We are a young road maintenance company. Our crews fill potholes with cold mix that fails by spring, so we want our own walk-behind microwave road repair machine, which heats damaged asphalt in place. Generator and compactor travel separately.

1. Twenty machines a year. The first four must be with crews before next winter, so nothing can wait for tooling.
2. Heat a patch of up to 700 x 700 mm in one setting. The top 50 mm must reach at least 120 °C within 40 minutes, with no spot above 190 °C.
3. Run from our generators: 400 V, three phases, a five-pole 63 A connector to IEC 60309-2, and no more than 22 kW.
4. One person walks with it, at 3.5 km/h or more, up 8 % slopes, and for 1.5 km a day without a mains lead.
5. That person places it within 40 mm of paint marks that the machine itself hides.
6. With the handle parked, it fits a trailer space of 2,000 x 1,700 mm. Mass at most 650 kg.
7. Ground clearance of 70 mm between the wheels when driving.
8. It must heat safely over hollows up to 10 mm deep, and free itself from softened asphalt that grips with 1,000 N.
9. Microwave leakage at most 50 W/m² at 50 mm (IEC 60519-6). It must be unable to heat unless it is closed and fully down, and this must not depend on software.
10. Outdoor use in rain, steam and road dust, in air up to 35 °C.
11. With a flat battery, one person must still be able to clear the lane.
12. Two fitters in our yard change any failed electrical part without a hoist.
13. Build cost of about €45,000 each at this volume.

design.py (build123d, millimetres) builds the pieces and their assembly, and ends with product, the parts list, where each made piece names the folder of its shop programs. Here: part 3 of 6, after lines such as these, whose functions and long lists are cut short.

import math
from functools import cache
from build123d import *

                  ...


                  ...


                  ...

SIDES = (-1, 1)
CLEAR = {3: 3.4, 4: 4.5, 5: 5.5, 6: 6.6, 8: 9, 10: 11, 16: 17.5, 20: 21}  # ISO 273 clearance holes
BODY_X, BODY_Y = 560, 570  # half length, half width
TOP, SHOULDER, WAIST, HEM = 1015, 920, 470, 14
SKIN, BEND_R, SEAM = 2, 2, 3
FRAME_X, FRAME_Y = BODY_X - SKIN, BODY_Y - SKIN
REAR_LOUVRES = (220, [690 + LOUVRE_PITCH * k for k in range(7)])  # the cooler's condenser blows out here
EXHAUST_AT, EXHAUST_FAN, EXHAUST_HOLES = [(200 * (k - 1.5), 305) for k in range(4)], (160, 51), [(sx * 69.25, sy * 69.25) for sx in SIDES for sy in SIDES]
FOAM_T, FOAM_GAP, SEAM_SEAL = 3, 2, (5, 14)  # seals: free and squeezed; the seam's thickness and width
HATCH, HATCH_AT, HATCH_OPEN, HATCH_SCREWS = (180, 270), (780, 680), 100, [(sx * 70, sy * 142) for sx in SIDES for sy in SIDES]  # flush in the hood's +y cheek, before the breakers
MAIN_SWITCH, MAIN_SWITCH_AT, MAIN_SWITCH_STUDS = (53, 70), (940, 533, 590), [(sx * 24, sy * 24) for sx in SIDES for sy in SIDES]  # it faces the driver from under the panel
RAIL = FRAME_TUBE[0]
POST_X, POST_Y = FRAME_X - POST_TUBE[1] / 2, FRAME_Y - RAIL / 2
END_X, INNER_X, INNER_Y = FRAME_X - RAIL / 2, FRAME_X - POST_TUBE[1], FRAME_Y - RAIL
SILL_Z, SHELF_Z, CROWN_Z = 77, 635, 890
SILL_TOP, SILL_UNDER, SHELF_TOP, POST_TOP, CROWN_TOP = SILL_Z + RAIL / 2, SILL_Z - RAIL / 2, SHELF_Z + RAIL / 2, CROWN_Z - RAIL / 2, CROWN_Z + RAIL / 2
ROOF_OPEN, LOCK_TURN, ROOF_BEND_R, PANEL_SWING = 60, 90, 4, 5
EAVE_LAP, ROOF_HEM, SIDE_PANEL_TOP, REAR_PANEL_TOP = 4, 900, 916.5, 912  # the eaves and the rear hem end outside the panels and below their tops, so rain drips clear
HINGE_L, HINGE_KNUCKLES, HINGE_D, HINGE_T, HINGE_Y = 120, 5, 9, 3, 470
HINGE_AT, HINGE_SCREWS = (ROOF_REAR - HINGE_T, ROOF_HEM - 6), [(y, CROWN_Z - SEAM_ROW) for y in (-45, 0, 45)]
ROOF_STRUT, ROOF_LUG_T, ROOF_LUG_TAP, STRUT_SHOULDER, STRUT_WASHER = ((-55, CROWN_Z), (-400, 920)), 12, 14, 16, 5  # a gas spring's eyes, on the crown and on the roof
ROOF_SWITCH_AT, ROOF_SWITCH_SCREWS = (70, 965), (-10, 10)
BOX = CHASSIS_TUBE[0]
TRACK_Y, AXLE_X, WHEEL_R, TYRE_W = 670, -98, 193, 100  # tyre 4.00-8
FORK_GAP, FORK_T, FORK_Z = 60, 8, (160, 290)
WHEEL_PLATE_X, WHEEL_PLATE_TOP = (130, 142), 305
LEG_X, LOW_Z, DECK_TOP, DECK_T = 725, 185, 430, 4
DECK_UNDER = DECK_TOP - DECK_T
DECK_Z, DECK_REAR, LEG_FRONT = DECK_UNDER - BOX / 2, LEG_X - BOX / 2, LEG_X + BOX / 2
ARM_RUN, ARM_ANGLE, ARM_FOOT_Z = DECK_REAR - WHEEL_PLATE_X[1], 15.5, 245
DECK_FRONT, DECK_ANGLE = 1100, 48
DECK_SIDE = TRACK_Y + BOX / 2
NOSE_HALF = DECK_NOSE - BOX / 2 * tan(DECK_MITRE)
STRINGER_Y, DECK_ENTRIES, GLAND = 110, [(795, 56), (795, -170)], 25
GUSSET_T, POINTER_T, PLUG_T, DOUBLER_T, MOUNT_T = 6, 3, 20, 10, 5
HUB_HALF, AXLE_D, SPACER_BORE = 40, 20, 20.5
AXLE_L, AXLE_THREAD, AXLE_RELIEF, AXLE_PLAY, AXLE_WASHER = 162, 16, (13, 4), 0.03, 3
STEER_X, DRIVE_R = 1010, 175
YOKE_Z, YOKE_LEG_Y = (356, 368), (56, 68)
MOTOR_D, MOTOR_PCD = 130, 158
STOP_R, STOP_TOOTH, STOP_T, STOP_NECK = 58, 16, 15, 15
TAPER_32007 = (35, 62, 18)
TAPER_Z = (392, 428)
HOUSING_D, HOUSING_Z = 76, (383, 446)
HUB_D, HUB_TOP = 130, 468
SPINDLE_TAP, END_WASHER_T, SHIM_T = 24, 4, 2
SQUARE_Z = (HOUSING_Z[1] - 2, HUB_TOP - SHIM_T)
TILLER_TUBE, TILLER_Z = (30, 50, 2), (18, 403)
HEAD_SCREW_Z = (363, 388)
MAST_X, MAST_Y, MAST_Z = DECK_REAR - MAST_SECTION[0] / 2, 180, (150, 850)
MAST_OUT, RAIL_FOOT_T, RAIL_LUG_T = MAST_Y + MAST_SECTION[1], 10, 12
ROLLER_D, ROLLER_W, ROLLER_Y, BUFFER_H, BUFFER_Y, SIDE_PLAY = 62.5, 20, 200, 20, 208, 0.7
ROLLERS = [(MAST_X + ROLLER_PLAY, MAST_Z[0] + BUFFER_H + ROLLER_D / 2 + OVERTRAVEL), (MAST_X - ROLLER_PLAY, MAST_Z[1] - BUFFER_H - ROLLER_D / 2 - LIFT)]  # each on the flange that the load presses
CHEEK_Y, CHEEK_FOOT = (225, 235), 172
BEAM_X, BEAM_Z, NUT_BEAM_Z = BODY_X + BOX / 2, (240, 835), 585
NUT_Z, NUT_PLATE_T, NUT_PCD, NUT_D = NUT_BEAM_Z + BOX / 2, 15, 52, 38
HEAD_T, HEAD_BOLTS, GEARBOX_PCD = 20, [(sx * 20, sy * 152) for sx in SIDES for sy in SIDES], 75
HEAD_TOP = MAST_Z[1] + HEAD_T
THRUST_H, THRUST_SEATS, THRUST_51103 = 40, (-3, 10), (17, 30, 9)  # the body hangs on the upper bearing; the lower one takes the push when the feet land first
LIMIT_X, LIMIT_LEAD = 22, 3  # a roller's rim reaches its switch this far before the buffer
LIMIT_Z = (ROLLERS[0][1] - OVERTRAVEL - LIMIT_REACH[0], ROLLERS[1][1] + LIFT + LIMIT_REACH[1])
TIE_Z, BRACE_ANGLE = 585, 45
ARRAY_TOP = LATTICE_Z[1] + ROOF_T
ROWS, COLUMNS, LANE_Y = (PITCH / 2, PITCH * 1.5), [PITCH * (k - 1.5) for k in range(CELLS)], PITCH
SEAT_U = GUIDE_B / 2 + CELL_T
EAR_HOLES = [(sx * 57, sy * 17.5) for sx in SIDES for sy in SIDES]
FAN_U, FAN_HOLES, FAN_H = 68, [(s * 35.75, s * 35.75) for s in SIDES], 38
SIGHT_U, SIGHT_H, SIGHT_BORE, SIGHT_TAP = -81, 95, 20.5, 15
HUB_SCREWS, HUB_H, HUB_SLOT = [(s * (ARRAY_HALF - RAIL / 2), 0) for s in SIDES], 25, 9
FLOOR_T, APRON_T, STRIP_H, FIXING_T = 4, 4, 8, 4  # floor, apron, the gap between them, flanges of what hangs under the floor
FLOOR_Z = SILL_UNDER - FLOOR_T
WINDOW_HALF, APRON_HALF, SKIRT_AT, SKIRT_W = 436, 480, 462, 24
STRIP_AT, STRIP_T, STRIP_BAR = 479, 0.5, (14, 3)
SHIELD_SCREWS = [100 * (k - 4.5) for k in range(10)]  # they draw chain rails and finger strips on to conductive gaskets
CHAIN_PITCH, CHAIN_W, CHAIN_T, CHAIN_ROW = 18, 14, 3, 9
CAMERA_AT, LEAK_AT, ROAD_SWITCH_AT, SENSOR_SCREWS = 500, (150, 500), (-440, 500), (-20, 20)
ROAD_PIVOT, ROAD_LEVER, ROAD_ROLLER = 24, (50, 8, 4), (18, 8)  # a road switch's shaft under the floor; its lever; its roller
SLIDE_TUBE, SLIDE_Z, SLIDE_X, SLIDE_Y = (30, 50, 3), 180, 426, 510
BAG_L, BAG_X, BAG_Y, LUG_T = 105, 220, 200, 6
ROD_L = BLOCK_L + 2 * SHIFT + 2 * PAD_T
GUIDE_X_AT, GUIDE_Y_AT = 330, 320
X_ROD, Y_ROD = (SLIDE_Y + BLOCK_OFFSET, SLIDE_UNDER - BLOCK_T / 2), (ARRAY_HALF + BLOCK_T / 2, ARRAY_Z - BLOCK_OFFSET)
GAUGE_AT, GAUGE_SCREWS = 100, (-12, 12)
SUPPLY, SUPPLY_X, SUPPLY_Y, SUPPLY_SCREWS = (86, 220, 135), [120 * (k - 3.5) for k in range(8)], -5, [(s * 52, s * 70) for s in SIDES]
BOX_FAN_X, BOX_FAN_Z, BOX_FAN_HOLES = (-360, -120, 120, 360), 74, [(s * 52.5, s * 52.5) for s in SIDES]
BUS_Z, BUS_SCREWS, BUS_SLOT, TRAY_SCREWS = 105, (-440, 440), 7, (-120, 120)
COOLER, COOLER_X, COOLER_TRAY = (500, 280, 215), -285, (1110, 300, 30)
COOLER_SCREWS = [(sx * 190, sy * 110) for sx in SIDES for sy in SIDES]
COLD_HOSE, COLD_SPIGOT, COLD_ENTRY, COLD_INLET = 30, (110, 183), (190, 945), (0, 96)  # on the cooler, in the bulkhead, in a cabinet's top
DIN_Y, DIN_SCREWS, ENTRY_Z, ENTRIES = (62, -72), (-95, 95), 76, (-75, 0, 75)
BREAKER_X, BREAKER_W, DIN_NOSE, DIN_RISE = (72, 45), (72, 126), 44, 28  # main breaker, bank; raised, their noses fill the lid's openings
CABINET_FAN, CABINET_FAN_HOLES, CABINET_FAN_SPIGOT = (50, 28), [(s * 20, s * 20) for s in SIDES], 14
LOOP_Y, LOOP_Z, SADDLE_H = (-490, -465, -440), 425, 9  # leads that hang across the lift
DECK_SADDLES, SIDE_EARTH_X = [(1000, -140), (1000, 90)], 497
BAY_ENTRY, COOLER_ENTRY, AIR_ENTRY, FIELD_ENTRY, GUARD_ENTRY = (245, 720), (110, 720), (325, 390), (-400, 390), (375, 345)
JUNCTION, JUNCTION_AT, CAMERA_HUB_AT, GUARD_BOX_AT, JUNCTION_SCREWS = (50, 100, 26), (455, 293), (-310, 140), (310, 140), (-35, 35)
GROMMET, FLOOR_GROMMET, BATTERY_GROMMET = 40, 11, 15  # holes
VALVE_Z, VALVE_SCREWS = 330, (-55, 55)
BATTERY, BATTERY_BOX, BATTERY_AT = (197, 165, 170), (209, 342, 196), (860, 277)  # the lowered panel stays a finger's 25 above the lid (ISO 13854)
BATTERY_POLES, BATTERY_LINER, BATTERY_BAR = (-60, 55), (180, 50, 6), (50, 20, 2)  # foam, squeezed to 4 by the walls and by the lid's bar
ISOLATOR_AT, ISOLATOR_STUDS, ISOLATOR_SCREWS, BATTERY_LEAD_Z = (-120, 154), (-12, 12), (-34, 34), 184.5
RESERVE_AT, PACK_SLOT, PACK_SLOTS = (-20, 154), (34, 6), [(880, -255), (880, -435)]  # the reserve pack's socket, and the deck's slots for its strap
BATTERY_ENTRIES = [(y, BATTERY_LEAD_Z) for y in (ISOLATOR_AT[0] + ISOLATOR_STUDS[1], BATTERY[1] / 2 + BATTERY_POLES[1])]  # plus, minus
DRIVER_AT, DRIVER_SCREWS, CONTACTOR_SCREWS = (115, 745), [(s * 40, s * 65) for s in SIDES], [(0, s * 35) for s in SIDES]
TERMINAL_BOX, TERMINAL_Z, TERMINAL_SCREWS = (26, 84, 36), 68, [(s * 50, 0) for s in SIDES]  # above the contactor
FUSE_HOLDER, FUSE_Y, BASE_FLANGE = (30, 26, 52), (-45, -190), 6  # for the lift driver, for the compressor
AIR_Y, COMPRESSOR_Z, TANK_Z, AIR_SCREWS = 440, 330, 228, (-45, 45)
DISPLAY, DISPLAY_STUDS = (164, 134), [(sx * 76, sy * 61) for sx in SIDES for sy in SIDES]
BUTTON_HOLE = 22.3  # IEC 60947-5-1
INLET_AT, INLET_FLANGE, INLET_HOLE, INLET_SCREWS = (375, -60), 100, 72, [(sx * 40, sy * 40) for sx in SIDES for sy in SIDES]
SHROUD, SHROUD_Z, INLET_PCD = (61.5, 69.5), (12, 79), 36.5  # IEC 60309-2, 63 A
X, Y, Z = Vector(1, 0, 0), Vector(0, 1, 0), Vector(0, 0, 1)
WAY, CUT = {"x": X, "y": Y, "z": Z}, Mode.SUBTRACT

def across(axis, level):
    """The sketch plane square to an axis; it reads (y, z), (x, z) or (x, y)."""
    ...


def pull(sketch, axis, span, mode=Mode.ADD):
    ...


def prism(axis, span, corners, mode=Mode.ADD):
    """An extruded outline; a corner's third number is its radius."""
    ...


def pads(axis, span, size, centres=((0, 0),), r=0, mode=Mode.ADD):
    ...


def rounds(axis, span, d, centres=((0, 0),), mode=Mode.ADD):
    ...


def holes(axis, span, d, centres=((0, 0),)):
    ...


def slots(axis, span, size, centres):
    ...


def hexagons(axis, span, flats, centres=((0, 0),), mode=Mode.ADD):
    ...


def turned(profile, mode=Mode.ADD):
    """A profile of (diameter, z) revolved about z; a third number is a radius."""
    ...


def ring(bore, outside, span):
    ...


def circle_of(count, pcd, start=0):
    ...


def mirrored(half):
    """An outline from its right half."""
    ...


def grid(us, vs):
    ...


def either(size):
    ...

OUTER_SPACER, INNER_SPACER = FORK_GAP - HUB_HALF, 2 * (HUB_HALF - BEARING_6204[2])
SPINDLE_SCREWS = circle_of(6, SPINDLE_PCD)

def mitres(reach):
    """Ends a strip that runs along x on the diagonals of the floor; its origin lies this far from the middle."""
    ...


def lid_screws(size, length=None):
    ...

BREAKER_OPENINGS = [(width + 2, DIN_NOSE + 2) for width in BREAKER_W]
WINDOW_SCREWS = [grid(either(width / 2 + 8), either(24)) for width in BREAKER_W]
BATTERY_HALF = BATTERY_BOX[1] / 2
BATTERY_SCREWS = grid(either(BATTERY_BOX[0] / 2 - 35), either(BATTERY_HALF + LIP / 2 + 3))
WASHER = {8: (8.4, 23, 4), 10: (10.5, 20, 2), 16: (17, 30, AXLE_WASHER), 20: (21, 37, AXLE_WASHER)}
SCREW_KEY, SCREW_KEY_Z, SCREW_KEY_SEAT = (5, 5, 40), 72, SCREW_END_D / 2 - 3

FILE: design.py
@cache
def make_strut_tube():
    """It hangs from its eye along -z."""
    with BuildPart() as p:
        rounds("y", either(5), 15)
        rounds("z", (-16, 0), 8)
        rounds("z", (-116, -16), 18)
        holes("z", (-116, -18), 8.1)
        holes("y", either(5), 8.1)
    return p.part


@cache
def make_strut_rod():
    with BuildPart() as p:
        rounds("y", either(5), 15)
        rounds("z", (0, 116), 8)
        holes("y", either(5), 8.1)
    return p.part


@cache
def make_bag_sleeve():
    with BuildPart() as p:
        turned([(0, 0), (56, 0), (56, 14), (60, 22), (60, 73, 5), (44.4, 73), (44.4, 8), (16, 8), (16, 16), (0, 16)])
        rounds("x", (24, 40), 10, [(0, 8)])  # air port
        holes("z", (0, 12), 8)
    return p.part


@cache
def make_bag_piston():
    with BuildPart() as p:
        turned([(0, 53), (20, 53), (20, 41), (40, 41), (44, 43), (44, BAG_L), (0, BAG_L)])
        holes("z", (BAG_L - 14, BAG_L), 8)
    return p.part


# ======== Bought tiller head. Its origin is the top of the arm.
HEAD_SECTIONS = ((0, 0, (38, 58), 8), (40, 5, (58, 84), 14), (150, 28, (78, 100), 18), (228, 46, (80, 100), 18))  # height, lean, size, radius


@cache
def make_tiller_head():
    with BuildPart() as p:
        w, h, wall = TILLER_TUBE
        for z, x, size, r in HEAD_SECTIONS:
            with BuildSketch(Plane.XY.offset(z)):
                with Locations((x, 0)):
                    RectangleRounded(*size, r)
        loft(ruled=True)
        pads("z", (-55, 0), (w - 2 * wall - 0.3, h - 2 * wall - 0.3), r=2.5)
        holes("x", (-4, w), 6, [(0, z - TILLER_Z[1]) for z in HEAD_SCREW_Z])
        for side in SIDES:
            with BuildLine() as bow:
                Spline((30, side * 30, 180), (34, side * 122, 190), (62, side * 160, 150), (46, side * 130, 84), (8, side * 24, 44), tangents=((0, side, 0), (-0.2, -side, -0.2)))
            with BuildSketch(Plane(bow.line @ 0, z_dir=bow.line % 0)):
                Circle(14)
            sweep(path=bow.line)
    return p.part


@cache
def make_belly_button():
    with BuildPart() as p:
        prism("y", either(36), [(10, 228), (86, 228), (86, 246, 10), (18, 258, 14)])
    return p.part


@cache
def make_throttle():
    """A butterfly lever; its origin is on the head's side."""
    with BuildPart() as p:
        prism("y", either(9), mirrored([(12, -17, 8), (36, -6, 4), (36, 6, 4), (12, 17, 8)]))
    return p.part


@cache
def make_tiller_key():
    with BuildPart() as p:
        rounds("x", (0, 8), 16)
        pads("y", either(1.5), (24, 18), [(19, 0)], r=6)
    return p.part


# ======== Bought parts of the applicator
MAGNETRON_TERMINAL, ANODE_TAB, THERMAL_AT = (57, 0, -78), (57, 0, -93), (47, 0, -30)


@cache
def make_magnetron():
    """The antenna points along +z from the mounting face; air passes along y."""
    with BuildPart() as p:
        pads("z", (-56, 0), (94, 80))
        pads("y", either(40), (90, 51), [(0, -28.5)], mode=CUT)
        pads("z", (-1.6, 0), (128, 48), r=5)
        rounds("z", (-55, -2), 38)
        for z in (-54, -14):
            rounds("z", (z, z + 11), 56)  # magnets
        pads("y", either(38), (90, 0.8), grid([0], [-38 + 4 * k for k in range(6)]))  # fins
        pads("z", (-100, -56), (70, 70), r=4)  # filter box
        pads("x", (35, MAGNETRON_TERMINAL[0]), (22, 14), [MAGNETRON_TERMINAL[1:]], r=4)
        pads("x", (35, ANODE_TAB[0]), (8, 5), [ANODE_TAB[1:]], r=2)
        pads("x", (THERMAL_AT[0], THERMAL_AT[0] + 1), (30, 16), [THERMAL_AT[1:]], r=6)  # thermal cut-out
        rounds("x", (THERMAL_AT[0], THERMAL_AT[0] + 10), 15, [THERMAL_AT[1:]])
        holes("z", (-1.5, 0), 38)
        turned([(0, -2), (17, -2), (17, 14), (15, 14), (15, 28), (12, 30), (0, 30)])
        holes("z", (-1.6, 0), CLEAR[4], EAR_HOLES)
    return p.part


@cache
def make_antenna_gasket():
    """Knitted mesh, 2 thick when free and drawn as squeezed"""
    with BuildPart() as p:
        ring(17, 38, (-1.5, 0))
    return p.part


def fan(size, depth, fixings, hole):
    pads("z", (0, depth), (size, size), r=4)
    holes("z", (0, depth), size - 5)
    rounds("z", (0, depth - 4), 0.42 * size)
    pads("z", (0, 3), (size - 2, 4))
    pads("z", (0, 3), (4, size - 2))
    with Locations((0, 0, depth / 2)):
        with PolarLocations(0.31 * size, 5, 10):
            Box(0.26 * size, 0.24 * size, 1.5, rotation=(35, 0, 0))
    holes("z", (0, depth), hole, fixings)


@cache
def make_magnetron_fan():
    with BuildPart() as p:
        fan(80, FAN_H, FAN_HOLES, CLEAR[4])
    return p.part


@cache
def make_box_fan():
    with BuildPart() as p:
        fan(120, 25, BOX_FAN_HOLES, 4)
    return p.part


@cache
def make_exhaust_fan():
    with BuildPart() as p:
        fan(*EXHAUST_FAN, EXHAUST_HOLES, 4)
    return p.part


@cache
def make_cabinet_fan():
    with BuildPart() as p:
        size, depth = CABINET_FAN
        fan(size, depth, CABINET_FAN_HOLES, CLEAR[4])
        turned([(COLD_HOSE - 7, depth), (size - 1, depth), (size - 1, depth + 2), (COLD_HOSE - 5, depth + 2), (COLD_HOSE - 5, depth + CABINET_FAN_SPIGOT), (COLD_HOSE - 7, depth + CABINET_FAN_SPIGOT)])
    return p.part


PYROMETER_H = 52


@cache
def make_pyrometer():
    with BuildPart() as p:
        turned([(0, -9), (14, -9), (14, -12), (22, -12), (22, 0), (25, 0), (25, 38), (12, 42), (12, PYROMETER_H), (0, PYROMETER_H)])
    return p.part


HUB_SOCKETS = (SIGHT_U, FAN_U + 15, SEAT_U - THERMAL_AT[2])  # pyrometer, fan, thermal switch


@cache
def make_cell_hub():
    with BuildPart() as p:
        pads("z", (0, HUB_H - 5), (790, 34), r=4)
        pads("z", (0, 5), (2 * HUB_SCREWS[1][0] + 16, 16), r=4)
        rounds("z", (HUB_H - 5, HUB_H), 9, grid([s * (row + u) for s in SIDES for row in ROWS for u in HUB_SOCKETS], either(9)) + [(0, 0)])
        slots("z", (0, 5), (HUB_SLOT, CLEAR[5]), HUB_SCREWS)  # room for the long strip's tolerance and its growth when warm
    return p.part


@cache
def make_junction_box():
    with BuildPart() as p:
        pads("x", (-JUNCTION[0], 0), JUNCTION[1:], r=4)
        holes("x", (-12, 0), 5, grid(JUNCTION_SCREWS, [0]))
    return p.part


def make_camera_hub():
    return make_junction_box()


def make_guard_box():
    return make_junction_box()


@cache
def make_contact_strip():
    """Its fingers stand 11 high when free and press down to 3; their tips are turned under, so that they wipe every way."""
    with BuildPart() as p:
        top, tip, heel = STRIP_H - FOAM_GAP + 0.2, WINDOW_HALF + 3 - STRIP_AT, STRIP_BAR[0] / 2
        prism("x", either(STRIP_AT + heel), [(heel, 0), (-16, 0), (tip + 6, top - 0.3), (tip, top - 0.3), (tip, top), (tip + 6.2, top), (-16, STRIP_T), (heel, STRIP_T)])
        mitres(STRIP_AT)
        holes("z", (0, STRIP_T), CLEAR[4], grid(SHIELD_SCREWS, [0]))
    return p.part


@cache
def make_chain_skirt():
    """Two staggered rows of chains on a mitred rail; the outer rows meet at the corners. The chains are 20 longer than drawn and lie on the road, and each is drawn as a stiff strip"""
    with BuildPart() as p:
        road = 0.5 + FOAM_GAP - FLOOR_Z
        pads("z", (-FIXING_T, 0), (2 * SKIRT_AT + SKIRT_W, SKIRT_W))
        for side, count in zip(SIDES, (50, 51)):
            row, corner = side * CHAIN_ROW, SKIRT_AT + side * CHAIN_ROW - CHAIN_T / 2 - 0.5
            chains = [(x - CHAIN_W / 2, x + CHAIN_W / 2) for x in (CHAIN_PITCH * (k - (count - 1) / 2) for k in range(count))]
            if side > 0:
                chains = [(-corner, chains[0][0] - 2), *chains, (chains[-1][1] + 2, corner)]
            links = [spot for a, b in chains for spot in ((a, -6), (a, road), (b, road), (b, -6))]
            prism("y", (row - CHAIN_T / 2, row + CHAIN_T / 2), [(links[0][0], -3), *links[1:-1], (links[-1][0], -3)])
        mitres(SKIRT_AT)
        holes("z", (-FIXING_T, 0), CLEAR[4], grid(SHIELD_SCREWS, [0]))
    return p.part


def under_floor_sensor():
    pads("z", (-FIXING_T, 0), (52, 26), r=4)
    holes("z", (-FIXING_T, 0), CLEAR[4], grid(SENSOR_SCREWS, [0]))


@cache
def make_camera():
    with BuildPart() as p:
        under_floor_sensor()
        pads("z", (-24, -FIXING_T), (28, 26), r=3)
        turned([(0, -32), (10, -32), (18, -28), (18, -24), (0, -24)])
    return p.part


@cache
def make_leak_detector():
    with BuildPart() as p:
        under_floor_sensor()
        turned([(0, -42), (12, -42), (26, -26), (26, -FIXING_T), (0, -FIXING_T)])
    return p.part


@cache
def make_road_switch():
    """Its free roller hangs 20 under the feet, as the chains do. The contacts close 12 under the feet, with 8 of chain on the road already."""
    with BuildPart() as p:
        (length, width, t), (roller, tread), side = ROAD_LEVER, ROAD_ROLLER, 13
        drop, lever = FLOOR_Z - ROAD_PIVOT - roller / 2, (side + 1, side + 1 + t)
        reach = math.sqrt(length ** 2 - drop ** 2)
        pivot, tip = (0, -ROAD_PIVOT), (-reach, -ROAD_PIVOT - drop)
        under_floor_sensor()
        pads("z", (-36, -FIXING_T), (28, 2 * side), r=3)
        rounds("y", (side, lever[1]), 14, [pivot])
        with BuildSketch(across("y", lever[0])) as s:
            SlotCenterPoint((-reach / 2, -ROAD_PIVOT - drop / 2), tip, width)
        pull(s, "y", lever)
        rounds("y", (lever[1], lever[1] + tread), roller, [tip])
    return p.part


@cache
def make_roof_switch():
    with BuildPart() as p:
        pads("x", (-30, 0), (32, 56), r=3)
        rounds("z", (28, TOP - SKIN - ROOF_SWITCH_AT[1]), 10, [(-18, 0)])
        holes("x", (-12, 0), 5, grid(ROOF_SWITCH_SCREWS, [0]))
    return p.part


@cache
def make_shift_sensor():
    with BuildPart() as p:
        pads("y", (0, 12), (36, 54), [(0, 19)], r=3)
        holes("y", (11, 12), 14, [(0, 36)])
        holes("y", (0, 12), CLEAR[4], grid(GAUGE_SCREWS, [0]))
    return p.part


@cache
def make_supply():
    with BuildPart() as p:
        w, length, h = SUPPLY
        pads("z", (0, h), (w, length), r=3)
        holes("y", (-length / 2, 3 - length / 2), 74, [(0, 70)])  # air inlet
        pads("y", (length / 2 - 2, length / 2), (64, 5), grid([0], [58 + 9 * k for k in range(4)]), mode=CUT)
        pads("y", (length / 2, length / 2 + 6), (24, 14), [(0, 40), (0, BUS_Z - SKIN)], r=2)  # sockets: cathode and anode; mains and set point
        pads("z", (0, 2), (20, 20), [(math.copysign(w / 2 + 7, x), y) for x, y in SUPPLY_SCREWS], r=2)
        holes("z", (0, 2), CLEAR[4], SUPPLY_SCREWS)
    return p.part


@cache
def make_supply_bus():
    with BuildPart() as p:
        pads("y", (-22, 0), (920, 36), r=3)
        pads("y", (-28, -22), (24, 14), grid(SUPPLY_X, [0]), r=2)
        holes("y", (-10, 0), 4, grid(BUS_SCREWS, [0]))
    return p.part


@cache
def make_cooler():
    with BuildPart() as p:
        length, w, h = COOLER
        pads("z", (0, h), (length - 12, w), [(6, 0)], r=8)
        pads("x", (12 - length / 2, 16 - length / 2), (REAR_LOUVRES[0], 10), grid([0], [35 + 18 * k for k in range(9)]), mode=CUT)  # the condenser's outlet
        holes("x", (length / 2 - 12, length / 2), 170, [(0, h / 2)])  # cold air outlet
        rounds("x", (length / 2 - 12, length / 2 - 2), 60, [(0, h / 2)])
        rounds("x", (length / 2, length / 2 + 20), COLD_HOSE - 5, grid(either(COLD_SPIGOT[0]), COLD_SPIGOT[1:]))  # for the cabinets' hoses
        pads("z", (h - 3, h), (12, 220), grid([s * (40 + 22 * k) for s in SIDES for k in range(8)], [0]), mode=CUT)  # inlets of the condenser and of the evaporator
        holes("z", (0, 12), 6, COOLER_SCREWS)
    return p.part


VALVE_PORTS = [(-42 + 12 * k) for k in range(8)]


@cache
def make_valve_block():
    with BuildPart() as p:
        pads("x", (-28, 0), (130, 50), r=3)
        pads("x", (-58, -28), (22, 46), grid((-36, -12, 12, 36), [0]), r=2)
        rounds("z", (25, 35), 10, grid([-14], VALVE_PORTS))
        rounds("y", (65, 75), 12, [(-14, 0)])
        holes("x", (-10, 0), 5, grid(VALVE_SCREWS, [0]))
    return p.part

@cache
def make_compressor():
    with BuildPart() as p:
        pads("x", (0, 14), (120, 36), r=4)
        rounds("y", (-85, 45), 72, [(48, 0)])
        pads("y", (45, 95), (64, 64), [(48, 0)], r=10)
        rounds("x", (80, 122), 44, [(70, 0)])
        for x in (86, 96, 106):
            rounds("x", (x, x + 3), 58, [(70, 0)])
        holes("x", (0, 11), 6, grid(AIR_SCREWS, [0]))
    return p.part


@cache
def make_air_tank():
    with BuildPart() as p:
        rounds("y", either(125), 110, [(67, -10)])
        fillet(p.edges().filter_by(GeomType.CIRCLE), 35)
        pads("x", (0, 20), (120, 24), r=4)
        pads("y", (-160, -120), (34, 34), [(67, -10)], r=4)  # pressure switch, filter and regulator
        rounds("x", (84, 104), 30, [(-143, -10)])
        holes("x", (0, 11), 6, grid(AIR_SCREWS, [0]))
    return p.part


@cache
def make_din_rail():  # EN 60715, 35 x 7.5
    with BuildPart() as p:
        prism("x", either(118), mirrored([(13.5, 0), (13.5, 6.5), (17.5, 6.5), (17.5, 7.5), (12.5, 7.5), (12.5, 1)]))
        holes("z", (0, 1), CLEAR[5], grid(DIN_SCREWS, [0]))
    return p.part


DIN_CLIP = [(17.5, 7.5), (17.5, 6.5), (14, 6.5), (14, 5)]


def din_device(width, height, depth, poles):
    prism("x", either(width / 2), mirrored([*DIN_CLIP, (height / 2, 5), (height / 2, depth - 14), (DIN_NOSE / 2, depth - 14), (DIN_NOSE / 2, depth)]))
    pitch = width / poles
    pads("z", (depth, depth + 5), (0.6 * pitch, 10), grid([pitch * (k + 0.5) - width / 2 for k in range(poles)], [0]))
    holes("z", (depth - 18, depth - 14), 5, grid([pitch * (k + 0.5) - width / 2 for k in range(poles)], either(height / 2 - 9)))


def din_riser(width):
    prism("x", either(width / 2), mirrored([*DIN_CLIP, (22, 5), (22, DIN_RISE), (13.5, DIN_RISE), (13.5, DIN_RISE + 6.5), (17.5, DIN_RISE + 6.5), (17.5, DIN_RISE + 7.5)]))


@cache
def make_main_riser():
    with BuildPart() as p:
        din_riser(BREAKER_W[0])
    return p.part


@cache
def make_bank_riser():
    with BuildPart() as p:
        din_riser(BREAKER_W[1])
    return p.part


@cache
def make_main_breaker():
    with BuildPart() as p:
        din_device(BREAKER_W[0], 86, 104, 4)
    return p.part


@cache
def make_contactor():
    with BuildPart() as p:
        din_device(55, 86, 110, 3)
    return p.part


@cache
def make_breaker_bank():
    with BuildPart() as p:
        din_device(BREAKER_W[1], 82, 104, 7)
    return p.part


@cache
def make_safety_relay():
    with BuildPart() as p:
        din_device(45, 90, 110, 4)
    return p.part


@cache
def make_earth_block():
    with BuildPart() as p:
        din_device(40, 76, 60, 4)
    return p.part


@cache
def make_charger():
    with BuildPart() as p:
        din_device(110, 100, 114, 4)
    return p.part


@cache
def make_low_voltage_supply():
    with BuildPart() as p:
        din_device(62, 100, 114, 4)
    return p.part


@cache
def make_router():
    with BuildPart() as p:
        din_device(36, 84, 104, 2)
    return p.part


@cache
def make_battery():
    with BuildPart() as p:
        pads("z", (0, BATTERY[2]), BATTERY[:2], r=5)
        chamfer(p.edges().group_by(Axis.Z)[0], 2)
        rounds("z", (BATTERY[2], BATTERY[2] + 6), 16, grid(BATTERY_POLES[:1], either(BATTERY_POLES[1])))
        holes("z", (BATTERY[2] - 4, BATTERY[2] + 6), 6, grid(BATTERY_POLES[:1], either(BATTERY_POLES[1])))
    return p.part


FUSE_H = 12


@cache
def make_battery_fuse():
    with BuildPart() as p:
        pads("z", (0, FUSE_H), (22, 22), r=3)
        rounds("z", (-8, 0), 6)
    return p.part


def motor_driver():
    pads("x", (0, 5), (100, 150), r=6)
    pads("x", (5, 42), (92, 108), r=8)
    holes("x", (0, 5), CLEAR[5], DRIVER_SCREWS)


@cache
def make_traction_driver():
    with BuildPart() as p:
        motor_driver()
        pads("x", (42, 46), (70, 4), grid([0], [-40 + 10 * k for k in range(9)]))
    return p.part


@cache
def make_lift_driver():
    with BuildPart() as p:
        motor_driver()
    return p.part


@cache
def make_drive_contactor():
    with BuildPart() as p:
        pads("x", (0, 5), (30, 86), r=4)
        pads("x", (5, 50), (44, 52), r=6)
        holes("x", (0, 5), CLEAR[5], CONTACTOR_SCREWS)
    return p.part


@cache
def make_terminal_box():
    with BuildPart() as p:
        pads("x", (0, BASE_FLANGE), (TERMINAL_BOX[1] + 30, 16), r=4)
        pads("x", (0, TERMINAL_BOX[0]), TERMINAL_BOX[1:], r=4)
        holes("x", (0, BASE_FLANGE), CLEAR[5], TERMINAL_SCREWS)
    return p.part


@cache
def make_lift_fuse():
    with BuildPart() as p:
        pads("x", (0, BASE_FLANGE), (16, 86), r=4)
        pads("x", (0, FUSE_HOLDER[0]), FUSE_HOLDER[1:], r=4)
        holes("x", (0, BASE_FLANGE), CLEAR[5], CONTACTOR_SCREWS)
    return p.part


def make_compressor_fuse():
    return make_lift_fuse()


PROXIMITY_L = 45


@cache
def make_proximity_switch():
    """Its face is at the origin and looks along -z."""
    with BuildPart() as p:
        turned([(0, 0), (12, 0), (12, PROXIMITY_L - 8), (9, PROXIMITY_L - 8), (9, PROXIMITY_L), (0, PROXIMITY_L)])
    return p.part


BARREL = 40


def barrel(length=BARREL):
    rounds("z", (-length, 0), 22)  # M22 x 1


@cache
def make_push_button():
    with BuildPart() as p:
        barrel()
        turned([(0, 0), (29, 0), (29, 9), (24, 11), (23, 9), (0, 10)])
    return p.part


def make_reset_button():
    return make_push_button()


@cache
def make_selector():
    with BuildPart() as p:
        barrel()
        turned([(0, 0), (29, 0), (29, 9), (25, 11), (0, 11)])
        pads("z", (11, 26), (8, 34), r=3)
    return p.part


@cache
def make_lamp():
    with BuildPart() as p:
        barrel()
        turned([(0, 0), (28, 0), (28, 4), (24, 4), (24, 12, 6), (0, 12)])
    return p.part


@cache
def make_stop_button():
    with BuildPart() as p:
        barrel()
        turned([(0, 0), (29, 0), (29, 12), (20, 14), (20, 20), (40, 20), (40, 32, 6), (0, 34)])
    return p.part


@cache
def make_stop_collar():
    with BuildPart() as p:
        ring(BUTTON_HOLE, 54, (0, 1))
    return p.part


@cache
def make_barrel_nut():
    with BuildPart() as p:
        hexagons("z", (0, 5), 27)
        holes("z", (0, 5), 22)
    return p.part


@cache
def make_isolator():
    """It stands on the box's wall; its two sleeved studs reach in over the batteries."""
    with BuildPart() as p:
        pads("z", (0, 22), (56, 80), r=6)
        pads("z", (0, 4), (80, 16), r=4)
        holes("z", (0, 4), CLEAR[4], grid(ISOLATOR_SCREWS, [0]))
        rounds("z", (-20, 0), BATTERY_GROMMET - 1, grid(ISOLATOR_STUDS, [BATTERY_LEAD_Z - ISOLATOR_AT[1]]))
    return p.part


@cache
def make_isolator_key():
    with BuildPart() as p:
        rounds("z", (22, 28), 20, [(0, 22)])
        pads("z", (28, 38), (14, 66), r=6)
    return p.part


@cache
def make_reserve_socket():
    """The reserve pack plugs in here, behind the isolator. Its two sleeved studs reach in as the isolator's do."""
    with BuildPart() as p:
        pads("z", (0, 26), (56, 80), r=6)
        pads("z", (0, 4), (80, 16), r=4)
        holes("z", (0, 4), CLEAR[4], grid(ISOLATOR_SCREWS, [0]))
        rounds("z", (-20, 0), BATTERY_GROMMET - 1, grid(ISOLATOR_STUDS, [BATTERY_LEAD_Z - RESERVE_AT[1]]))
        pads("z", (26, 32), (48, 40), r=5)  # sealed cap
    return p.part


@cache
def make_main_switch():
    with BuildPart() as p:
        pads("z", (0, 5), (64, 64), r=5)
        rounds("z", (-MAIN_SWITCH[1], 0), MAIN_SWITCH[0])
        rounds("z", (-10, 0), 4, MAIN_SWITCH_STUDS)
        rounds("z", (5, 14), 52)
        pads("z", (14, 32), (14, 52), r=5)
        holes("x", either(7), 8, [(14, 23)])  # for a padlock
    return p.part


MAINS_INSERT, MAINS_OUTLET = (30, 20), (36, 66)  # the keyed insert; where the cable leaves the plug


@cache
def make_mains_socket():
    with BuildPart() as p:
        turned([(15, -11), (GLAND, -11), (GLAND, 0), (44, 0), (44, 30), (0, 30), (0, 0), (15, 0)])
        pads("z", (30, 46), MAINS_INSERT, r=3)
    return p.part


@cache
def make_mains_plug():
    with BuildPart() as p:
        turned([(0, 30), (44, 30), (44, 86, 10), (0, 86)])
        rounds("x", (0, MAINS_OUTLET[0]), 26, [(0, MAINS_OUTLET[1])])
        pads("z", (30, 46.5), MAINS_INSERT, r=3, mode=CUT)
    return p.part


def breaker_window(opening, screws):
    pads("z", (0, 10), [size + 24 for size in opening], r=4)
    pads("z", (0, 8), opening, r=2, mode=CUT)
    holes("z", (0, 8), 4, screws)


@cache
def make_main_window():
    with BuildPart() as p:
        breaker_window(BREAKER_OPENINGS[0], WINDOW_SCREWS[0])
    return p.part


@cache
def make_breaker_window():
    with BuildPart() as p:
        breaker_window(BREAKER_OPENINGS[1], WINDOW_SCREWS[1])
    return p.part


HATCH_PIN, HATCH_T = (3.5 - HATCH[0] / 2, 2.8), 6


@cache
def make_hatch_frame():
    """It lies behind the cheek, whose outside is at z = 0."""
    with BuildPart() as p:
        (w, h), span = HATCH, (-SKIN - HATCH_T, -SKIN)
        pads("z", span, (w + 12, h + 28), r=10)
        pads("z", span, (w - 16, h - 12), r=4, mode=CUT)
        holes("z", span, 4, HATCH_SCREWS)
        for knuckle in ((-90, -60.5), (60.5, 90)):
            rounds("y", knuckle, 5, [HATCH_PIN])
            pads("y", knuckle, (2, 5), [(HATCH_PIN[0] - 1.5, 0)])
        rounds("y", either(90), 2.5, [HATCH_PIN])
    return p.part


@cache
def make_hatch_door():
    with BuildPart() as p:
        (w, h), back = HATCH, HATCH_PIN[0]
        prism("z", (-SKIN, 0), [(back, 1 - h / 2), (w / 2 - 1, 1 - h / 2, 5), (w / 2 - 1, h / 2 - 1, 5), (back, h / 2 - 1)])
        rounds("y", either(60), 5, [HATCH_PIN])
        pads("y", either(60), (2, 3), [(back + 1.2, 0.5)])
        holes("y", either(60), 2.6, [HATCH_PIN])
        rounds("z", (-14, 1.5), 22, [(w / 2 - 24, 0)])  # push latch
    return p.part


@cache
def make_display():
    with BuildPart() as p:
        pads("z", (0, 6), DISPLAY, r=5)
        pads("z", (5, 6), (DISPLAY[0] - 36, DISPLAY[1] - 38), mode=CUT)
        pads("z", (-38, 0), (DISPLAY[0] - 25, DISPLAY[1] - 25), r=2)
        rounds("z", (-8, 0), 4, DISPLAY_STUDS)
    return p.part


@cache
def make_screen():
    with BuildPart() as p:
        pads("z", (5, 5.8), (DISPLAY[0] - 36, DISPLAY[1] - 38))
    return p.part


INLET_COLLAR = 84


@cache
def make_inlet():  # IEC 60309-2, 63 A, five poles, 6 h
    with BuildPart() as p:
        (bore, outside), (root, mouth) = SHROUD, SHROUD_Z
        pads("z", (0, 5), (INLET_FLANGE, INLET_FLANGE), r=10)
        turned([(0, -35), (INLET_HOLE - 1, -35), (INLET_HOLE - 1, 0), (INLET_COLLAR, 0), (INLET_COLLAR, root), (outside, root), (outside, mouth - 1), (outside - 2, mouth), (bore, mouth), (bore, root), (0, root)])
        pads("z", (root, mouth - 1), (5, 8), [(0, -outside / 2 - 2)], r=2)  # the key, beside the earth pin
        holes("z", (0, 5), CLEAR[5], INLET_SCREWS)
    return p.part


@cache
def make_inlet_pins():
    with BuildPart() as p:
        (root, mouth), (earth, *live) = SHROUD_Z, circle_of(5, INLET_PCD, 270)
        rounds("z", (root, root + 2), SHROUD[0])
        rounds("z", (root, mouth - 1), 10, [earth])
        rounds("z", (root, mouth - 4), 8, live)
        rounds("z", (root, root + 30), 6)  # pilot
    return p.part


@cache
def make_inlet_ring():
    """The bayonet ring that holds the connector; it is drawn as fixed"""
    with BuildPart() as p:
        turned([(INLET_COLLAR, 5), (INLET_FLANGE, 5), (INLET_FLANGE, 36, 3), (90, 36), (90, SHROUD_Z[0]), (INLET_COLLAR, SHROUD_Z[0])])
    return p.part


@cache
def make_lte_antenna():
    with BuildPart() as p:
        turned([(0, -12), (12, -12), (12, 0), (56, 0), (53, 17, 5), (0, 18)])
        with BuildLine() as tail:
            ThreePointArc((-24, 0, 9), (-46, 0, 13), (-64, 0, 3))
        with BuildSketch(Plane(tail.line @ 0, z_dir=tail.line % 0)):
            Circle(2.5)
        sweep(path=tail.line)
    return p.part


@cache
def make_thin_nut():
    with BuildPart() as p:
        hexagons("z", (0, 4), 17)
        holes("z", (0, 4), 12)
    return p.part


@cache
def make_lock():
    with BuildPart() as p:
        pads("z", (0, 7), (122, 56), r=10)
        pads("z", (5, 7), (36, 24), grid(either(32), [0]), r=4, mode=CUT)
        rounds("z", (7, 10), 20)
        barrel(13.8)
        holes("z", (-14, 10), 12.1)
    return p.part


@cache
def make_lock_key():
    with BuildPart() as p:
        turned([(6, -14), (12, -14), (12, 10.1), (16, 10.1), (16, 11), (0, 11), (0, -4), (6, -4)])
        pads("z", (11, 30), (4, 14), r=1.5)
    return p.part


@cache
def make_lock_cam():
    with BuildPart() as p:
        prism("y", either(9), [(-10, -17), (30, -17), (44, -7), (68, -7), (68, -2 * SKIN), (43, -2 * SKIN), (29, -14), (-10, -14)])
        holes("z", (-17, -14), CLEAR[6])
    return p.part


def knuckles(first, span, size, centre):
    """Every other knuckle of a hinge, about its pin, each with its neck to the leaf."""
    pitch = HINGE_L / HINGE_KNUCKLES
    for y in [pitch * (k + 0.5) - HINGE_L / 2 for k in range(first, HINGE_KNUCKLES, 2)]:
        pads("x", span, (pitch - 0.5, size), [(y, centre)])
        rounds("y", (y - pitch / 2 + 0.25, y + pitch / 2 - 0.25), HINGE_D)


LEAF_X = (HINGE_D / 2 + 0.5, -FRAME_X - HINGE_AT[0])


@cache
def make_fixed_leaf():
    """It is screwed to the crown by itself"""
    with BuildPart() as p:
        foot, top = POST_TOP + 1 - HINGE_AT[1], 4
        pads("x", LEAF_X, (HINGE_L, top - foot), [(0, (top + foot) / 2)])
        knuckles(0, (0, LEAF_X[0]), 5, 0)
        rounds("y", either(HINGE_L / 2 - 1), 4)
        holes("x", LEAF_X, CLEAR[5], [(y, z - HINGE_AT[1]) for y, z in HINGE_SCREWS])
    return p.part


@cache
def make_roof_leaf():
    with BuildPart() as p:
        foot, top = ROOF_HEM - HINGE_AT[1], 20
        pads("x", (0, HINGE_T), (HINGE_L, top - foot), [(0, (top + foot) / 2)])
        knuckles(1, (0, HINGE_T), foot, foot / 2)
        holes("y", either(HINGE_L / 2), 4.1)
    return p.part


def opened(spot):
    """Where a point of the roof stands when it is open."""
    x, z = spot[0] - HINGE_AT[0], spot[1] - HINGE_AT[1]
    return (HINGE_AT[0] + x * cos(ROOF_OPEN) - z * sin(ROOF_OPEN), HINGE_AT[1] + x * sin(ROOF_OPEN) + z * cos(ROOF_OPEN))


ROOF_STRUT_SHUT, ROOF_STRUT_OPEN, ROOF_STRUT_BORE = math.dist(*ROOF_STRUT), math.dist(ROOF_STRUT[0], opened(ROOF_STRUT[1])), 180


@cache
def make_roof_strut_tube():
    with BuildPart() as p:
        rounds("y", either(5), 15)
        turned([(0, 0), (8, 0), (8, -16), (18, -16), (18, -ROOF_STRUT_BORE - 10), (8.1, -ROOF_STRUT_BORE - 10), (8.1, -ROOF_STRUT_BORE), (15, -ROOF_STRUT_BORE), (15, -18), (0, -18)])
        holes("y", either(5), 8.1)
    return p.part


@cache
def make_roof_strut_rod():
    """Its piston ends the roof's swing"""
    with BuildPart() as p:
        piston = ROOF_STRUT_OPEN - ROOF_STRUT_BORE
        rounds("y", either(5), 15)
        turned([(0, 0), (8, 0), (8, piston), (14.9, piston), (14.9, piston + 8), (0, piston + 8)])
        holes("y", either(5), 8.1)
    return p.part


@cache
def make_shoulder_screw():
    with BuildPart() as p:
        top = STRUT_SHOULDER + 5.5
        turned([(0, -11), (6, -11), (6, 0), (8, 0), (8, STRUT_SHOULDER), (13, STRUT_SHOULDER), (13, top), (0, top)])
        hexagons("z", (top - 3, top), 4, mode=CUT)
    return p.part


@cache
def make_strut_washer():
    with BuildPart() as p:
        ring(8.2, 13, (0, STRUT_WASHER))
    return p.part


# ======== Where each copy stands, what it moves with, and the order in which it goes in
PLACES, BODIES = {}, {"chassis": []}
HALF_TURN, FLIP = Rot(0, 0, 180), Rot(180, 0, 0)


def at(point, z=Z, x=None):
    return Location(Plane(point, x_dir=x, z_dir=z))


def both(*places):
    """At one side of the machine, and turned half round at the other."""
    return [turn * place for turn in (Location(), HALF_TURN) for place in places]


def on(places, spots, level=0, axis="z", way=1):
    """Places at spots of a sketch on each of these places, with z along that axis."""
    point = lambda u, v: {"x": (level, u, v), "y": (u, level, v), "z": (u, v, level)}[axis]
    return [place * at(point(*spot), WAY[axis] * way) for place in ([places] if isinstance(places, Location) else places) for spot in spots]


def own(place, way):
    return (place * Pos(way)).position - place.position


def enter(name, places, body):
    first = len(PLACES.setdefault(name, []))
    PLACES[name] += places
    names = [f"{name}-{first + k + 1}" for k in range(len(places))]
    BODIES.setdefault(body, []).extend(names)
    return names


def step(names, moves):
    moves = [[round(v, 3) + 0 for v in move] for move in moves]
    length = math.hypot(*moves[0])
    return {"put": names, "path": moves} if moves[1:] else {"put": names, "from": [v / length for v in moves[0]], "travel": length}


def put(body, name, places, *moves, mine=False):
    """Steps that bring copies in. The moves lead from a copy's place outward; with mine, they are in the copy's own axes."""
    places, ways = [places] if isinstance(places, Location) else places, {}
    for copy, place in zip(enter(name, places, body), places):
        ways.setdefault(tuple(tuple(round(v, 3) + 0 for v in (own(place, move) if mine else move)) for move in moves), []).append(copy)
    return [step(names, way) for way, names in ways.items()]


def each(body, name, places, *moves, mine=False):
    """The same for copies that touch each other: one a step."""
    return [s for place in places for s in put(body, name, place, *moves, mine=mine)]


def drive(body, name, places, far=120):
    """Screws, nuts and whatever else goes in along its own axis."""
    return put(body, name, places, Z * far, mine=True)


def unit(parts, place, *moves):
    """The parts of one bought unit, as (body, name), in one step."""
    return [step([enter(name, [place], body)[0] for body, name in parts], moves)]


def group(name, steps, *moves):
    return [{"group": name, "steps": steps}, step(["@" + name], moves)]


def swung(name, steps, place, top):
    """A panel goes up under the roof's edge with its foot held out, and swings shut about its top."""
    built, way_in = group(name, steps, own(place, Vector(0, -sin(PANEL_SWING), -cos(PANEL_SWING)) * (top - ROOF_HEM + 2)), own(place, Y * -250))
    return [built, way_in | {"turn": {"at": list((place * Pos(0, SKIN, top)).position), "axis": list(own(place, -X)), "angle": PANEL_SWING}}]


def bearing(inner, outer, place, far):
    return unit([(inner, "Bearing inner"), (outer, "Bearing outer")], place, own(place, Z * far))


def chassis_steps():
    c, across_y = "chassis", lambda x, z: at((x, 0, z), Z, Y)
    edge = Pos((LEG_FRONT + DECK_FRONT - BOX / 2) / 2, (BOX / 2 / cos(DECK_ANGLE) - DECK_SIDE - NOSE_HALF) / 2, 0) * Rot(0, 0, DECK_ANGLE)
    arm_x, brace_run = (WHEEL_PLATE_X[1] + DECK_REAR) / 2, (TIE_Z - DECK_TOP) / tan(BRACE_ANGLE)
    return [
        *put(c, "Cross tube", across_y(LEG_X, LOW_Z), Z * 100),
        *put(c, "Chassis post", [at((LEG_X, s * TRACK_Y, (DECK_UNDER + LOW_Z - BOX / 2) / 2), s * Y, Z) for s in SIDES], Z * 100, mine=True),
        *put(c, "Cross tube", across_y(LEG_X, DECK_Z), Z * 100),
        *put(c, "Lower arm", [Pos(arm_x, s * TRACK_Y, LOW_Z) for s in SIDES], X * -100),
        *put(c, "Upper arm", [at((arm_x, s * TRACK_Y, ARM_FOOT_Z + ARM_RUN / 2 * tan(ARM_ANGLE)), -Y, (cos(ARM_ANGLE), 0, sin(ARM_ANGLE))) for s in SIDES], Z * 300),
        *put(c, "Wheel plate", [Pos(WHEEL_PLATE_X[0], s * TRACK_Y, FORK_Z[0] - 5) for s in SIDES], X * -100),
        *put(c, "Fork plate", [Pos(AXLE_X, s * TRACK_Y + y, WHEEL_R) for s in SIDES for y in (-FORK_GAP - FORK_T, FORK_GAP)], X * -100),
        *put(c, "Corner gusset", [at((DECK_REAR, BOX / 2 - TRACK_Y, LOW_Z + 10), Z, Y), at((DECK_REAR, TRACK_Y - BOX / 2, LOW_Z + 10), Z, -X)], Z * 400),
        *put(c, "Deck edge", [Pos(0, 0, DECK_Z) * edge, Pos(0, 0, DECK_Z) * FLIP * edge], Z * 100),
        *put(c, "Nose tube", across_y(DECK_FRONT - BOX / 2, DECK_Z), Z * 100),
        *put(c, "Stringer", [Pos((LEG_FRONT + DECK_FRONT - BOX) / 2, s * STRINGER_Y, DECK_Z) for s in SIDES], Z * 100),
        *put(c, "Deck doubler", Pos(STEER_X, 0, DECK_UNDER), Z * 100),
        *put(c, "Steering stop", Pos(STEER_X, -STOP_R, YOKE_Z[0]), Z * -100),
        *put(c, "Eye plug", [Pos(LEG_X, s * TRACK_Y, DECK_UNDER) for s in SIDES], Z * 100),
        *put(c, "Deck", Pos(STEER_X, 0, DECK_UNDER), Z * 100),
        *put(c, "Steering housing", Pos(STEER_X, 0, DECK_TOP), Z * 150),
        *put(c, "Mast rail", [Pos(MAST_X, 0, 0) * turn for turn in both(Pos(0, MAST_Y, MAST_Z[0]))], Z * 400),
        *put(c, "Rail foot", [Pos(MAST_X, 0, 0) * turn for turn in both(Pos(0, BUFFER_Y, MAST_Z[0]))], Z * -100),
        *put(c, "Rail lug", [Pos(MAST_X, 0, 0) * turn for turn in both(Pos(0, MAST_Y, MAST_Z[1]))], Z * 100),
        *put(c, "Mast tie", across_y(LEG_X, TIE_Z), X * 500),
        *put(c, "Mast brace", at((LEG_FRONT + brace_run / 2, 0, (TIE_Z + DECK_TOP) / 2), -Y, (cos(BRACE_ANGLE), 0, -sin(BRACE_ANGLE))), Z * 500),
        *put(c, "Driver plate", Pos(DECK_REAR, 0, DRIVER_AT[1]), X * 500),
        *put(c, "Compressor plate", Pos(LEG_FRONT, AIR_Y, LOW_Z), Z * -300),
        *put(c, "Battery box", BATTERY_PLACE, Z * 500), *put(c, "Battery front", BATTERY_WALLS[1], Z * 500), *put(c, "Battery back", BATTERY_WALLS[0], Z * 500),
        *drive(c, "Earth stud", CHASSIS_EARTH),
        *drive(c, "Cable saddle", [Pos(*spot, DECK_TOP) for spot in DECK_SADDLES] + [at((DECK_REAR, y, DECK_Z), -X, Z) for y in LOOP_Y]),
        *put(c, "Pointer", both(Pos(0, -TRACK_Y - FORK_GAP - FORK_T - POINTER_T, WHEEL_R + 10)), Y * -50, mine=True),
        *[s for name, z in (("White reflector", 316), ("Red reflector", 212))
          for s in drive(c, name, [place for side in SIDES for place in (at((LEG_X, side * DECK_SIDE, z), side * Y, X), at((LEG_FRONT, side * TRACK_Y, z), X, Y))])],
        *drive(c, "Eye bolt", [Pos(LEG_X, s * TRACK_Y, DECK_TOP) * Rot(0, 0, s * 30) for s in SIDES]),
        *drive(c, "Gland", on(Location(), DECK_ENTRIES, DECK_TOP)), *drive(c, "Gland nut", on(Location(), DECK_ENTRIES, DECK_UNDER, way=-1)),
        *drive(c, "Buffer", [Pos(MAST_X, s * BUFFER_Y, MAST_Z[0]) for s in SIDES], 750),
    ]


BATTERY_PLACE = Pos(*BATTERY_AT, DECK_TOP)
BATTERY_WALLS = [BATTERY_PLACE * Pos(s * (BATTERY_BOX[0] - SKIN) / 2, 0, 0) for s in SIDES]
BATTERIES = [BATTERY_PLACE * Pos(0, s * BATTERY[1] / 2, SKIN) for s in SIDES]
CHASSIS_EARTH, BODY_EARTH, ARRAY_EARTHS = Pos(LEG_X, -300, DECK_TOP), at((BODY_X, 250, 440), X), both(Pos(340, 400, ARRAY_TOP))
WALLS = ((Location(), BODY_Y, -SIDE_EARTH_X), (HALF_TURN, BODY_Y, SIDE_EARTH_X), (Rot(0, 0, -90), BODY_X, 0))  # both sides and the rear
RAIL_EARTHS, CASING_EARTHS, PANEL_EARTHS = [[turn * at((along, inset - face, z), Y, X) for (turn, face, along), z in zip(WALLS, heights)]
                                            for inset, heights in ((SKIN + RAIL, [WAIST] * 3), (SKIN, [410] * 3), (SKIN, (665, 665, 560)))]
CROWN_EARTH, HINGE_EARTH, ROOF_EARTH = at((FRAME_X - RAIL, COOLER_ENTRY[0], CROWN_Z), -X), at((RAIL - FRAME_X, 60, CROWN_Z), X), at((-420, 60, TOP - SKIN), -Z)


def wheel_steps(side, wheel):
    c, hub, fork = "chassis", at((AXLE_X, side * TRACK_Y, WHEEL_R), side * Y, X), FORK_GAP + FORK_T
    seat, washer = Pos(0, 0, INNER_SPACER / 2), Pos(0, 0, fork)
    return [
        *group(wheel, [
            *unit([(wheel, "Rim"), (wheel, "Tyre")], hub, Z * 100),
            *bearing(c, wheel, hub * seat, 100),
            *put(c, "Inner spacer", hub * FLIP * Pos(0, 0, -INNER_SPACER / 2), Z * 150, mine=True),
            *bearing(c, wheel, hub * FLIP * seat, 100),
            *drive(c, "Outer spacer", [hub * turn * Pos(0, 0, HUB_HALF) for turn in (Location(), FLIP)]),
        ], X * -300),
        *drive(c, "Washer M20", hub * washer),
        *drive(c, "Axle", hub * Pos(0, 0, fork + AXLE_WASHER), 200),
        *drive(c, "Washer M16", hub * FLIP * washer),
        *drive(c, "Axle nut", hub * FLIP * Pos(0, 0, fork + AXLE_WASHER)),
    ]


DRIVE_PLACE = at((STEER_X, 0, DRIVE_R), Y, X)


def steering_steps():
    c, s, w, axis = "chassis", "steering", "drive wheel", lambda z, way=Z: at((STEER_X, 0, z), way, X)
    low, high = axis(TAPER_Z[0]), axis(TAPER_Z[1] + TAPER_32007[2], -Z)
    return [
        *unit([(s, "Taper cone"), (c, "Taper cup")], low, Z * -150),
        *put(c, "Lip seal", axis(HOUSING_Z[0] + 1), Z * -150),
        *unit([(s, "Taper cone"), (c, "Taper cup")], high, Z * 150),
        *group("steering leg", [
            *put(s, "Yoke plate", axis(YOKE_Z[0]), Z * 100),
            *put(s, "Yoke leg", Pos(STEER_X, YOKE_LEG_Y[0], DRIVE_R), Z * -100),
            *put(s, "Spindle", axis(YOKE_Z[1]), Z * 100),
            *drive(s, "Countersunk screw M10x25", on(axis(YOKE_Z[0]), SPINDLE_SCREWS, way=-1), 350),
            *unit([(s, "Drive motor"), (s, "Drive brake"), (w, "Drive hub"), (w, "Drive tyre"), (w, "Gear cap")], DRIVE_PLACE, Y * -350),
            *drive(s, "Cap screw M8x25", on(DRIVE_PLACE, circle_of(6, MOTOR_PCD), YOKE_LEG_Y[1]), 200),
            *put(s, "Brake lever", DRIVE_PLACE, Z * 200),
        ], Z * -350),
        *put(s, "Steering hub", axis(HUB_TOP), Z * 100),
        *drive(s, "Shim pack", axis(SQUARE_Z[1])), *drive(s, "End washer", axis(HUB_TOP)),
        *drive(s, "Hex bolt M12x25", axis(HUB_TOP + END_WASHER_T)),
    ]


def clinch_nuts(body, place, size, length=None):
    return put(body, "Clinch nut M4", on(place, lid_screws(size, length), size[2] - SKIN, way=-1), Z * 12, mine=True)


def lid_steps(body, place, size, length=None):
    return drive(body, "Button screw M4x8", on(place, lid_screws(size, length), size[2] + SKIN))


def deck_steps():
    c, box, plate = "chassis", BATTERY_PLACE, Pos(DECK_REAR + MOUNT_T, 0, DRIVER_AT[1])
    lid, isolator, bar = box * Pos(0, 0, BATTERY_BOX[2]), box * at((BATTERY_BOX[0] / 2, *ISOLATOR_AT), X, Y), BATTERY_BAR[1]
    reserve = box * at((BATTERY_BOX[0] / 2, *RESERVE_AT), X, Y)
    drivers, air = [plate * Pos(0, s * DRIVER_AT[0], 0) for s in SIDES], [Pos(LEG_FRONT + MOUNT_T, AIR_Y, z) for z in (COMPRESSOR_Z, TANK_Z)]
    terminals, fuses = plate * Pos(0, 0, TERMINAL_Z), [plate * Pos(0, y, 0) for y in FUSE_Y]
    return [
        *put(c, "Traction driver", drivers[1], X * 450), *put(c, "Lift driver", drivers[0], X * 450), *put(c, "Drive contactor", plate, X * 450),
        *put(c, "Terminal box", terminals, X * 450), *put(c, "Lift fuse", fuses[0], X * 450), *put(c, "Compressor fuse", fuses[1], X * 450),
        *drive(c, "Cap screw M5x10", on(drivers, DRIVER_SCREWS, 5, "x") + on(plate, CONTACTOR_SCREWS, 5, "x") + on(terminals, TERMINAL_SCREWS, BASE_FLANGE, "x") + on(fuses, CONTACTOR_SCREWS, BASE_FLANGE, "x")),
        *put(c, "Compressor", air[0], X * 400), *put(c, "Air tank", air[1], X * 400),
        *drive(c, "Cap screw M6x12", on(air, grid(AIR_SCREWS, [0]), -MOUNT_T, "x", -1)),
        *drive(c, "Clinch nut M4", on(box, BATTERY_SCREWS, BATTERY_BOX[2] - SKIN, way=-1) + on([isolator, reserve], grid(ISOLATOR_SCREWS, [0]), -SKIN, way=-1), 12),
        *put(c, "Battery liner", [box * place for half, turn in ((BATTERY_BOX[0] / 2, 90), (BATTERY_HALF, 0)) for place in both(Rot(0, 0, turn) * at((0, SKIN - half, 70), Y, X))], Z * 400),
        *each(c, "Battery", BATTERIES, Z * 400), *drive(c, "Battery fuse", BATTERIES[0] * Pos(BATTERY_POLES[0], -BATTERY_POLES[1], BATTERY[2] + 6)),
        *unit([(c, "Isolator"), (c, "Isolator key")], isolator, X * 120), *put(c, "Reserve socket", reserve, X * 120),
        *drive(c, "Button screw M4x8", on([isolator, reserve], grid(ISOLATOR_SCREWS, [0]), 4)),
        *drive(c, "Battery grommet", on(BATTERY_WALLS[0], BATTERY_ENTRIES, -SKIN / 2, "x"), 20),
        *group("battery lid", [*put(c, "Battery lid", lid, Z * 100), *put(c, "Battery bar", lid * at((0, 0, -bar / 2), Z, Y), Z * -300), *drive(c, "Battery liner", lid * at((0, 0, -bar), -Z, Y))], Z * 400),
        *drive(c, "Button screw M4x8", on(lid, BATTERY_SCREWS, SKIN)),
    ]


BEAM_BOLTS = grid(either(POST_Y), BEAM_Z)
ROLLER_PLACES = [at((x, s * ROLLER_Y, z), s * Y, X) for s in SIDES for x, z in ROLLERS]


def lift_steps():
    c, b, w, head = "chassis", "body", "lift screw", Pos(MAST_X, 0, HEAD_TOP)
    nut, rollers = Pos(MAST_X, 0, NUT_Z), []
    upper, lower = head * Pos(0, 0, THRUST_SEATS[1]), head * Pos(0, 0, THRUST_SEATS[0]) * FLIP
    for k, place in enumerate(ROLLER_PLACES, 1):
        rollers += group(f"roller {k}", [*drive(f"roller {k}", "Roller", place), *bearing(b, f"roller {k}", place, -100), *drive(b, "Roller pin", place),
                                         *drive(b, "Side pad", place, -100), *drive(b, "Button screw M8x16", place * Pos(0, 0, -5) * FLIP)], own(place, Z * -100))
    return [
        *group("carriage", [
            *put(b, "Carriage beam", at((BEAM_X, 0, BEAM_Z[0]), Z, Y), X * -100),
            *put(b, "Carriage cheek", [Pos(MAST_X, y, CHEEK_FOOT) for y in (-CHEEK_Y[1], CHEEK_Y[0])], X * 100),
            *put(b, "Carriage beam", at((BEAM_X, 0, BEAM_Z[1]), Z, Y), X * -100),
            *drive(b, "Beam sleeve", on(Location(), BEAM_BOLTS, BEAM_X, "x"), -100),
            *put(b, "Nut beam", at((BEAM_X, 0, NUT_BEAM_Z), Z, Y), X * -100),
            *put(b, "Nut plate", nut, X * 200),
            *rollers,
            *drive(b, "Large washer M8", [place * Pos(0, 0, CHEEK_Y[1] - ROLLER_Y) for place in ROLLER_PLACES]),
            *drive(b, "Hex bolt M8x20", [place * Pos(0, 0, CHEEK_Y[1] - ROLLER_Y + WASHER[8][2]) for place in ROLLER_PLACES]),
        ], Z * 750),
        *put(b, "Lift nut", nut, Z * -100),
        *drive(b, "Cap screw M6x25", on(nut, circle_of(4, NUT_PCD, 45), -12, way=-1)),
        *put(b, "Bellows", nut * Pos(0, 0, NUT_PLATE_T), Z * 300),
        *group("lift head", [
            *put(c, "Mast head", head * Pos(0, 0, -HEAD_T), Z * 100),
            *put(c, "Thrust housing", head, Z * 100),
            *put(c, "Screw bush", head * Pos(0, 0, THRUST_SEATS[0] + 0.5), Z * -100),
            *[s for place in (upper, lower) for s in unit([(c, "Thrust seat"), (w, "Thrust washer")], place, own(place, Z * 100))],
            *put(w, "Lift screw", head, Z * -200),
            *put(w, "Slotted nut", upper * Pos(0, 0, THRUST_51103[2]), Z * 150),
            *put(w, "Screw key", head * Pos(SCREW_KEY_SEAT, 0, SCREW_KEY_Z), X * 100),
            *unit([(c, "Lift gearmotor"), (w, "Lift output")], head * Pos(0, 0, THRUST_H), Z * 150),
            *drive(c, "Cap screw M6x70", on(head, circle_of(4, GEARBOX_PCD, 45), -HEAD_T, way=-1)),
            *drive(c, "Buffer", on(head, grid([0], either(BUFFER_Y)), -HEAD_T, way=-1)),
        ], Z * 350),  # the screw is turned down into its nut as the head comes on
        *drive(c, "Hex bolt M10x30", on(head, HEAD_BOLTS, -HEAD_T - RAIL_LUG_T, way=-1), 60),
        *drive(c, "Proximity switch", [at((MAST_X + LIMIT_X, ROLLER_Y - 4, z), -Y) for z in LIMIT_Z], 60),
        *drive(c, "Thin nut", [at((MAST_X + LIMIT_X, MAST_Y, z), -Y) for z in LIMIT_Z], 60),
    ]


def strut_seats(spot): return [at((spot[0], s * INNER_Y, spot[1]), -s * Y, X) for s in SIDES]
def side_at(y, z): return both(Pos(0, -y, z))
def end_at(x, z): return both(Rot(0, 0, 90) * Pos(0, -x, z))  # front, rear


SILLS = side_at(POST_Y, SILL_Z) + end_at(END_X, SILL_Z)
X_GUIDES = both(*[at((x, -X_ROD[0], X_ROD[1]), X, -Z) for x in either(GUIDE_X_AT)])
Y_GUIDES = both(*[at((Y_ROD[0], y, Y_ROD[1]), Y, -X) for y in either(GUIDE_Y_AT)])
X_BAGS = both(*[at((SLIDE_X + RAIL / 2 + BAG_L, y, SLIDE_Z), -X, Z) for y in either(BAG_Y)])
Y_BAGS = both(*[at((x, SLIDE_Y - RAIL / 2, SLIDE_Z), -Y, Z) for x in either(BAG_X)])
LUG_AT = ROD_L / 2 + LUG_T / 2
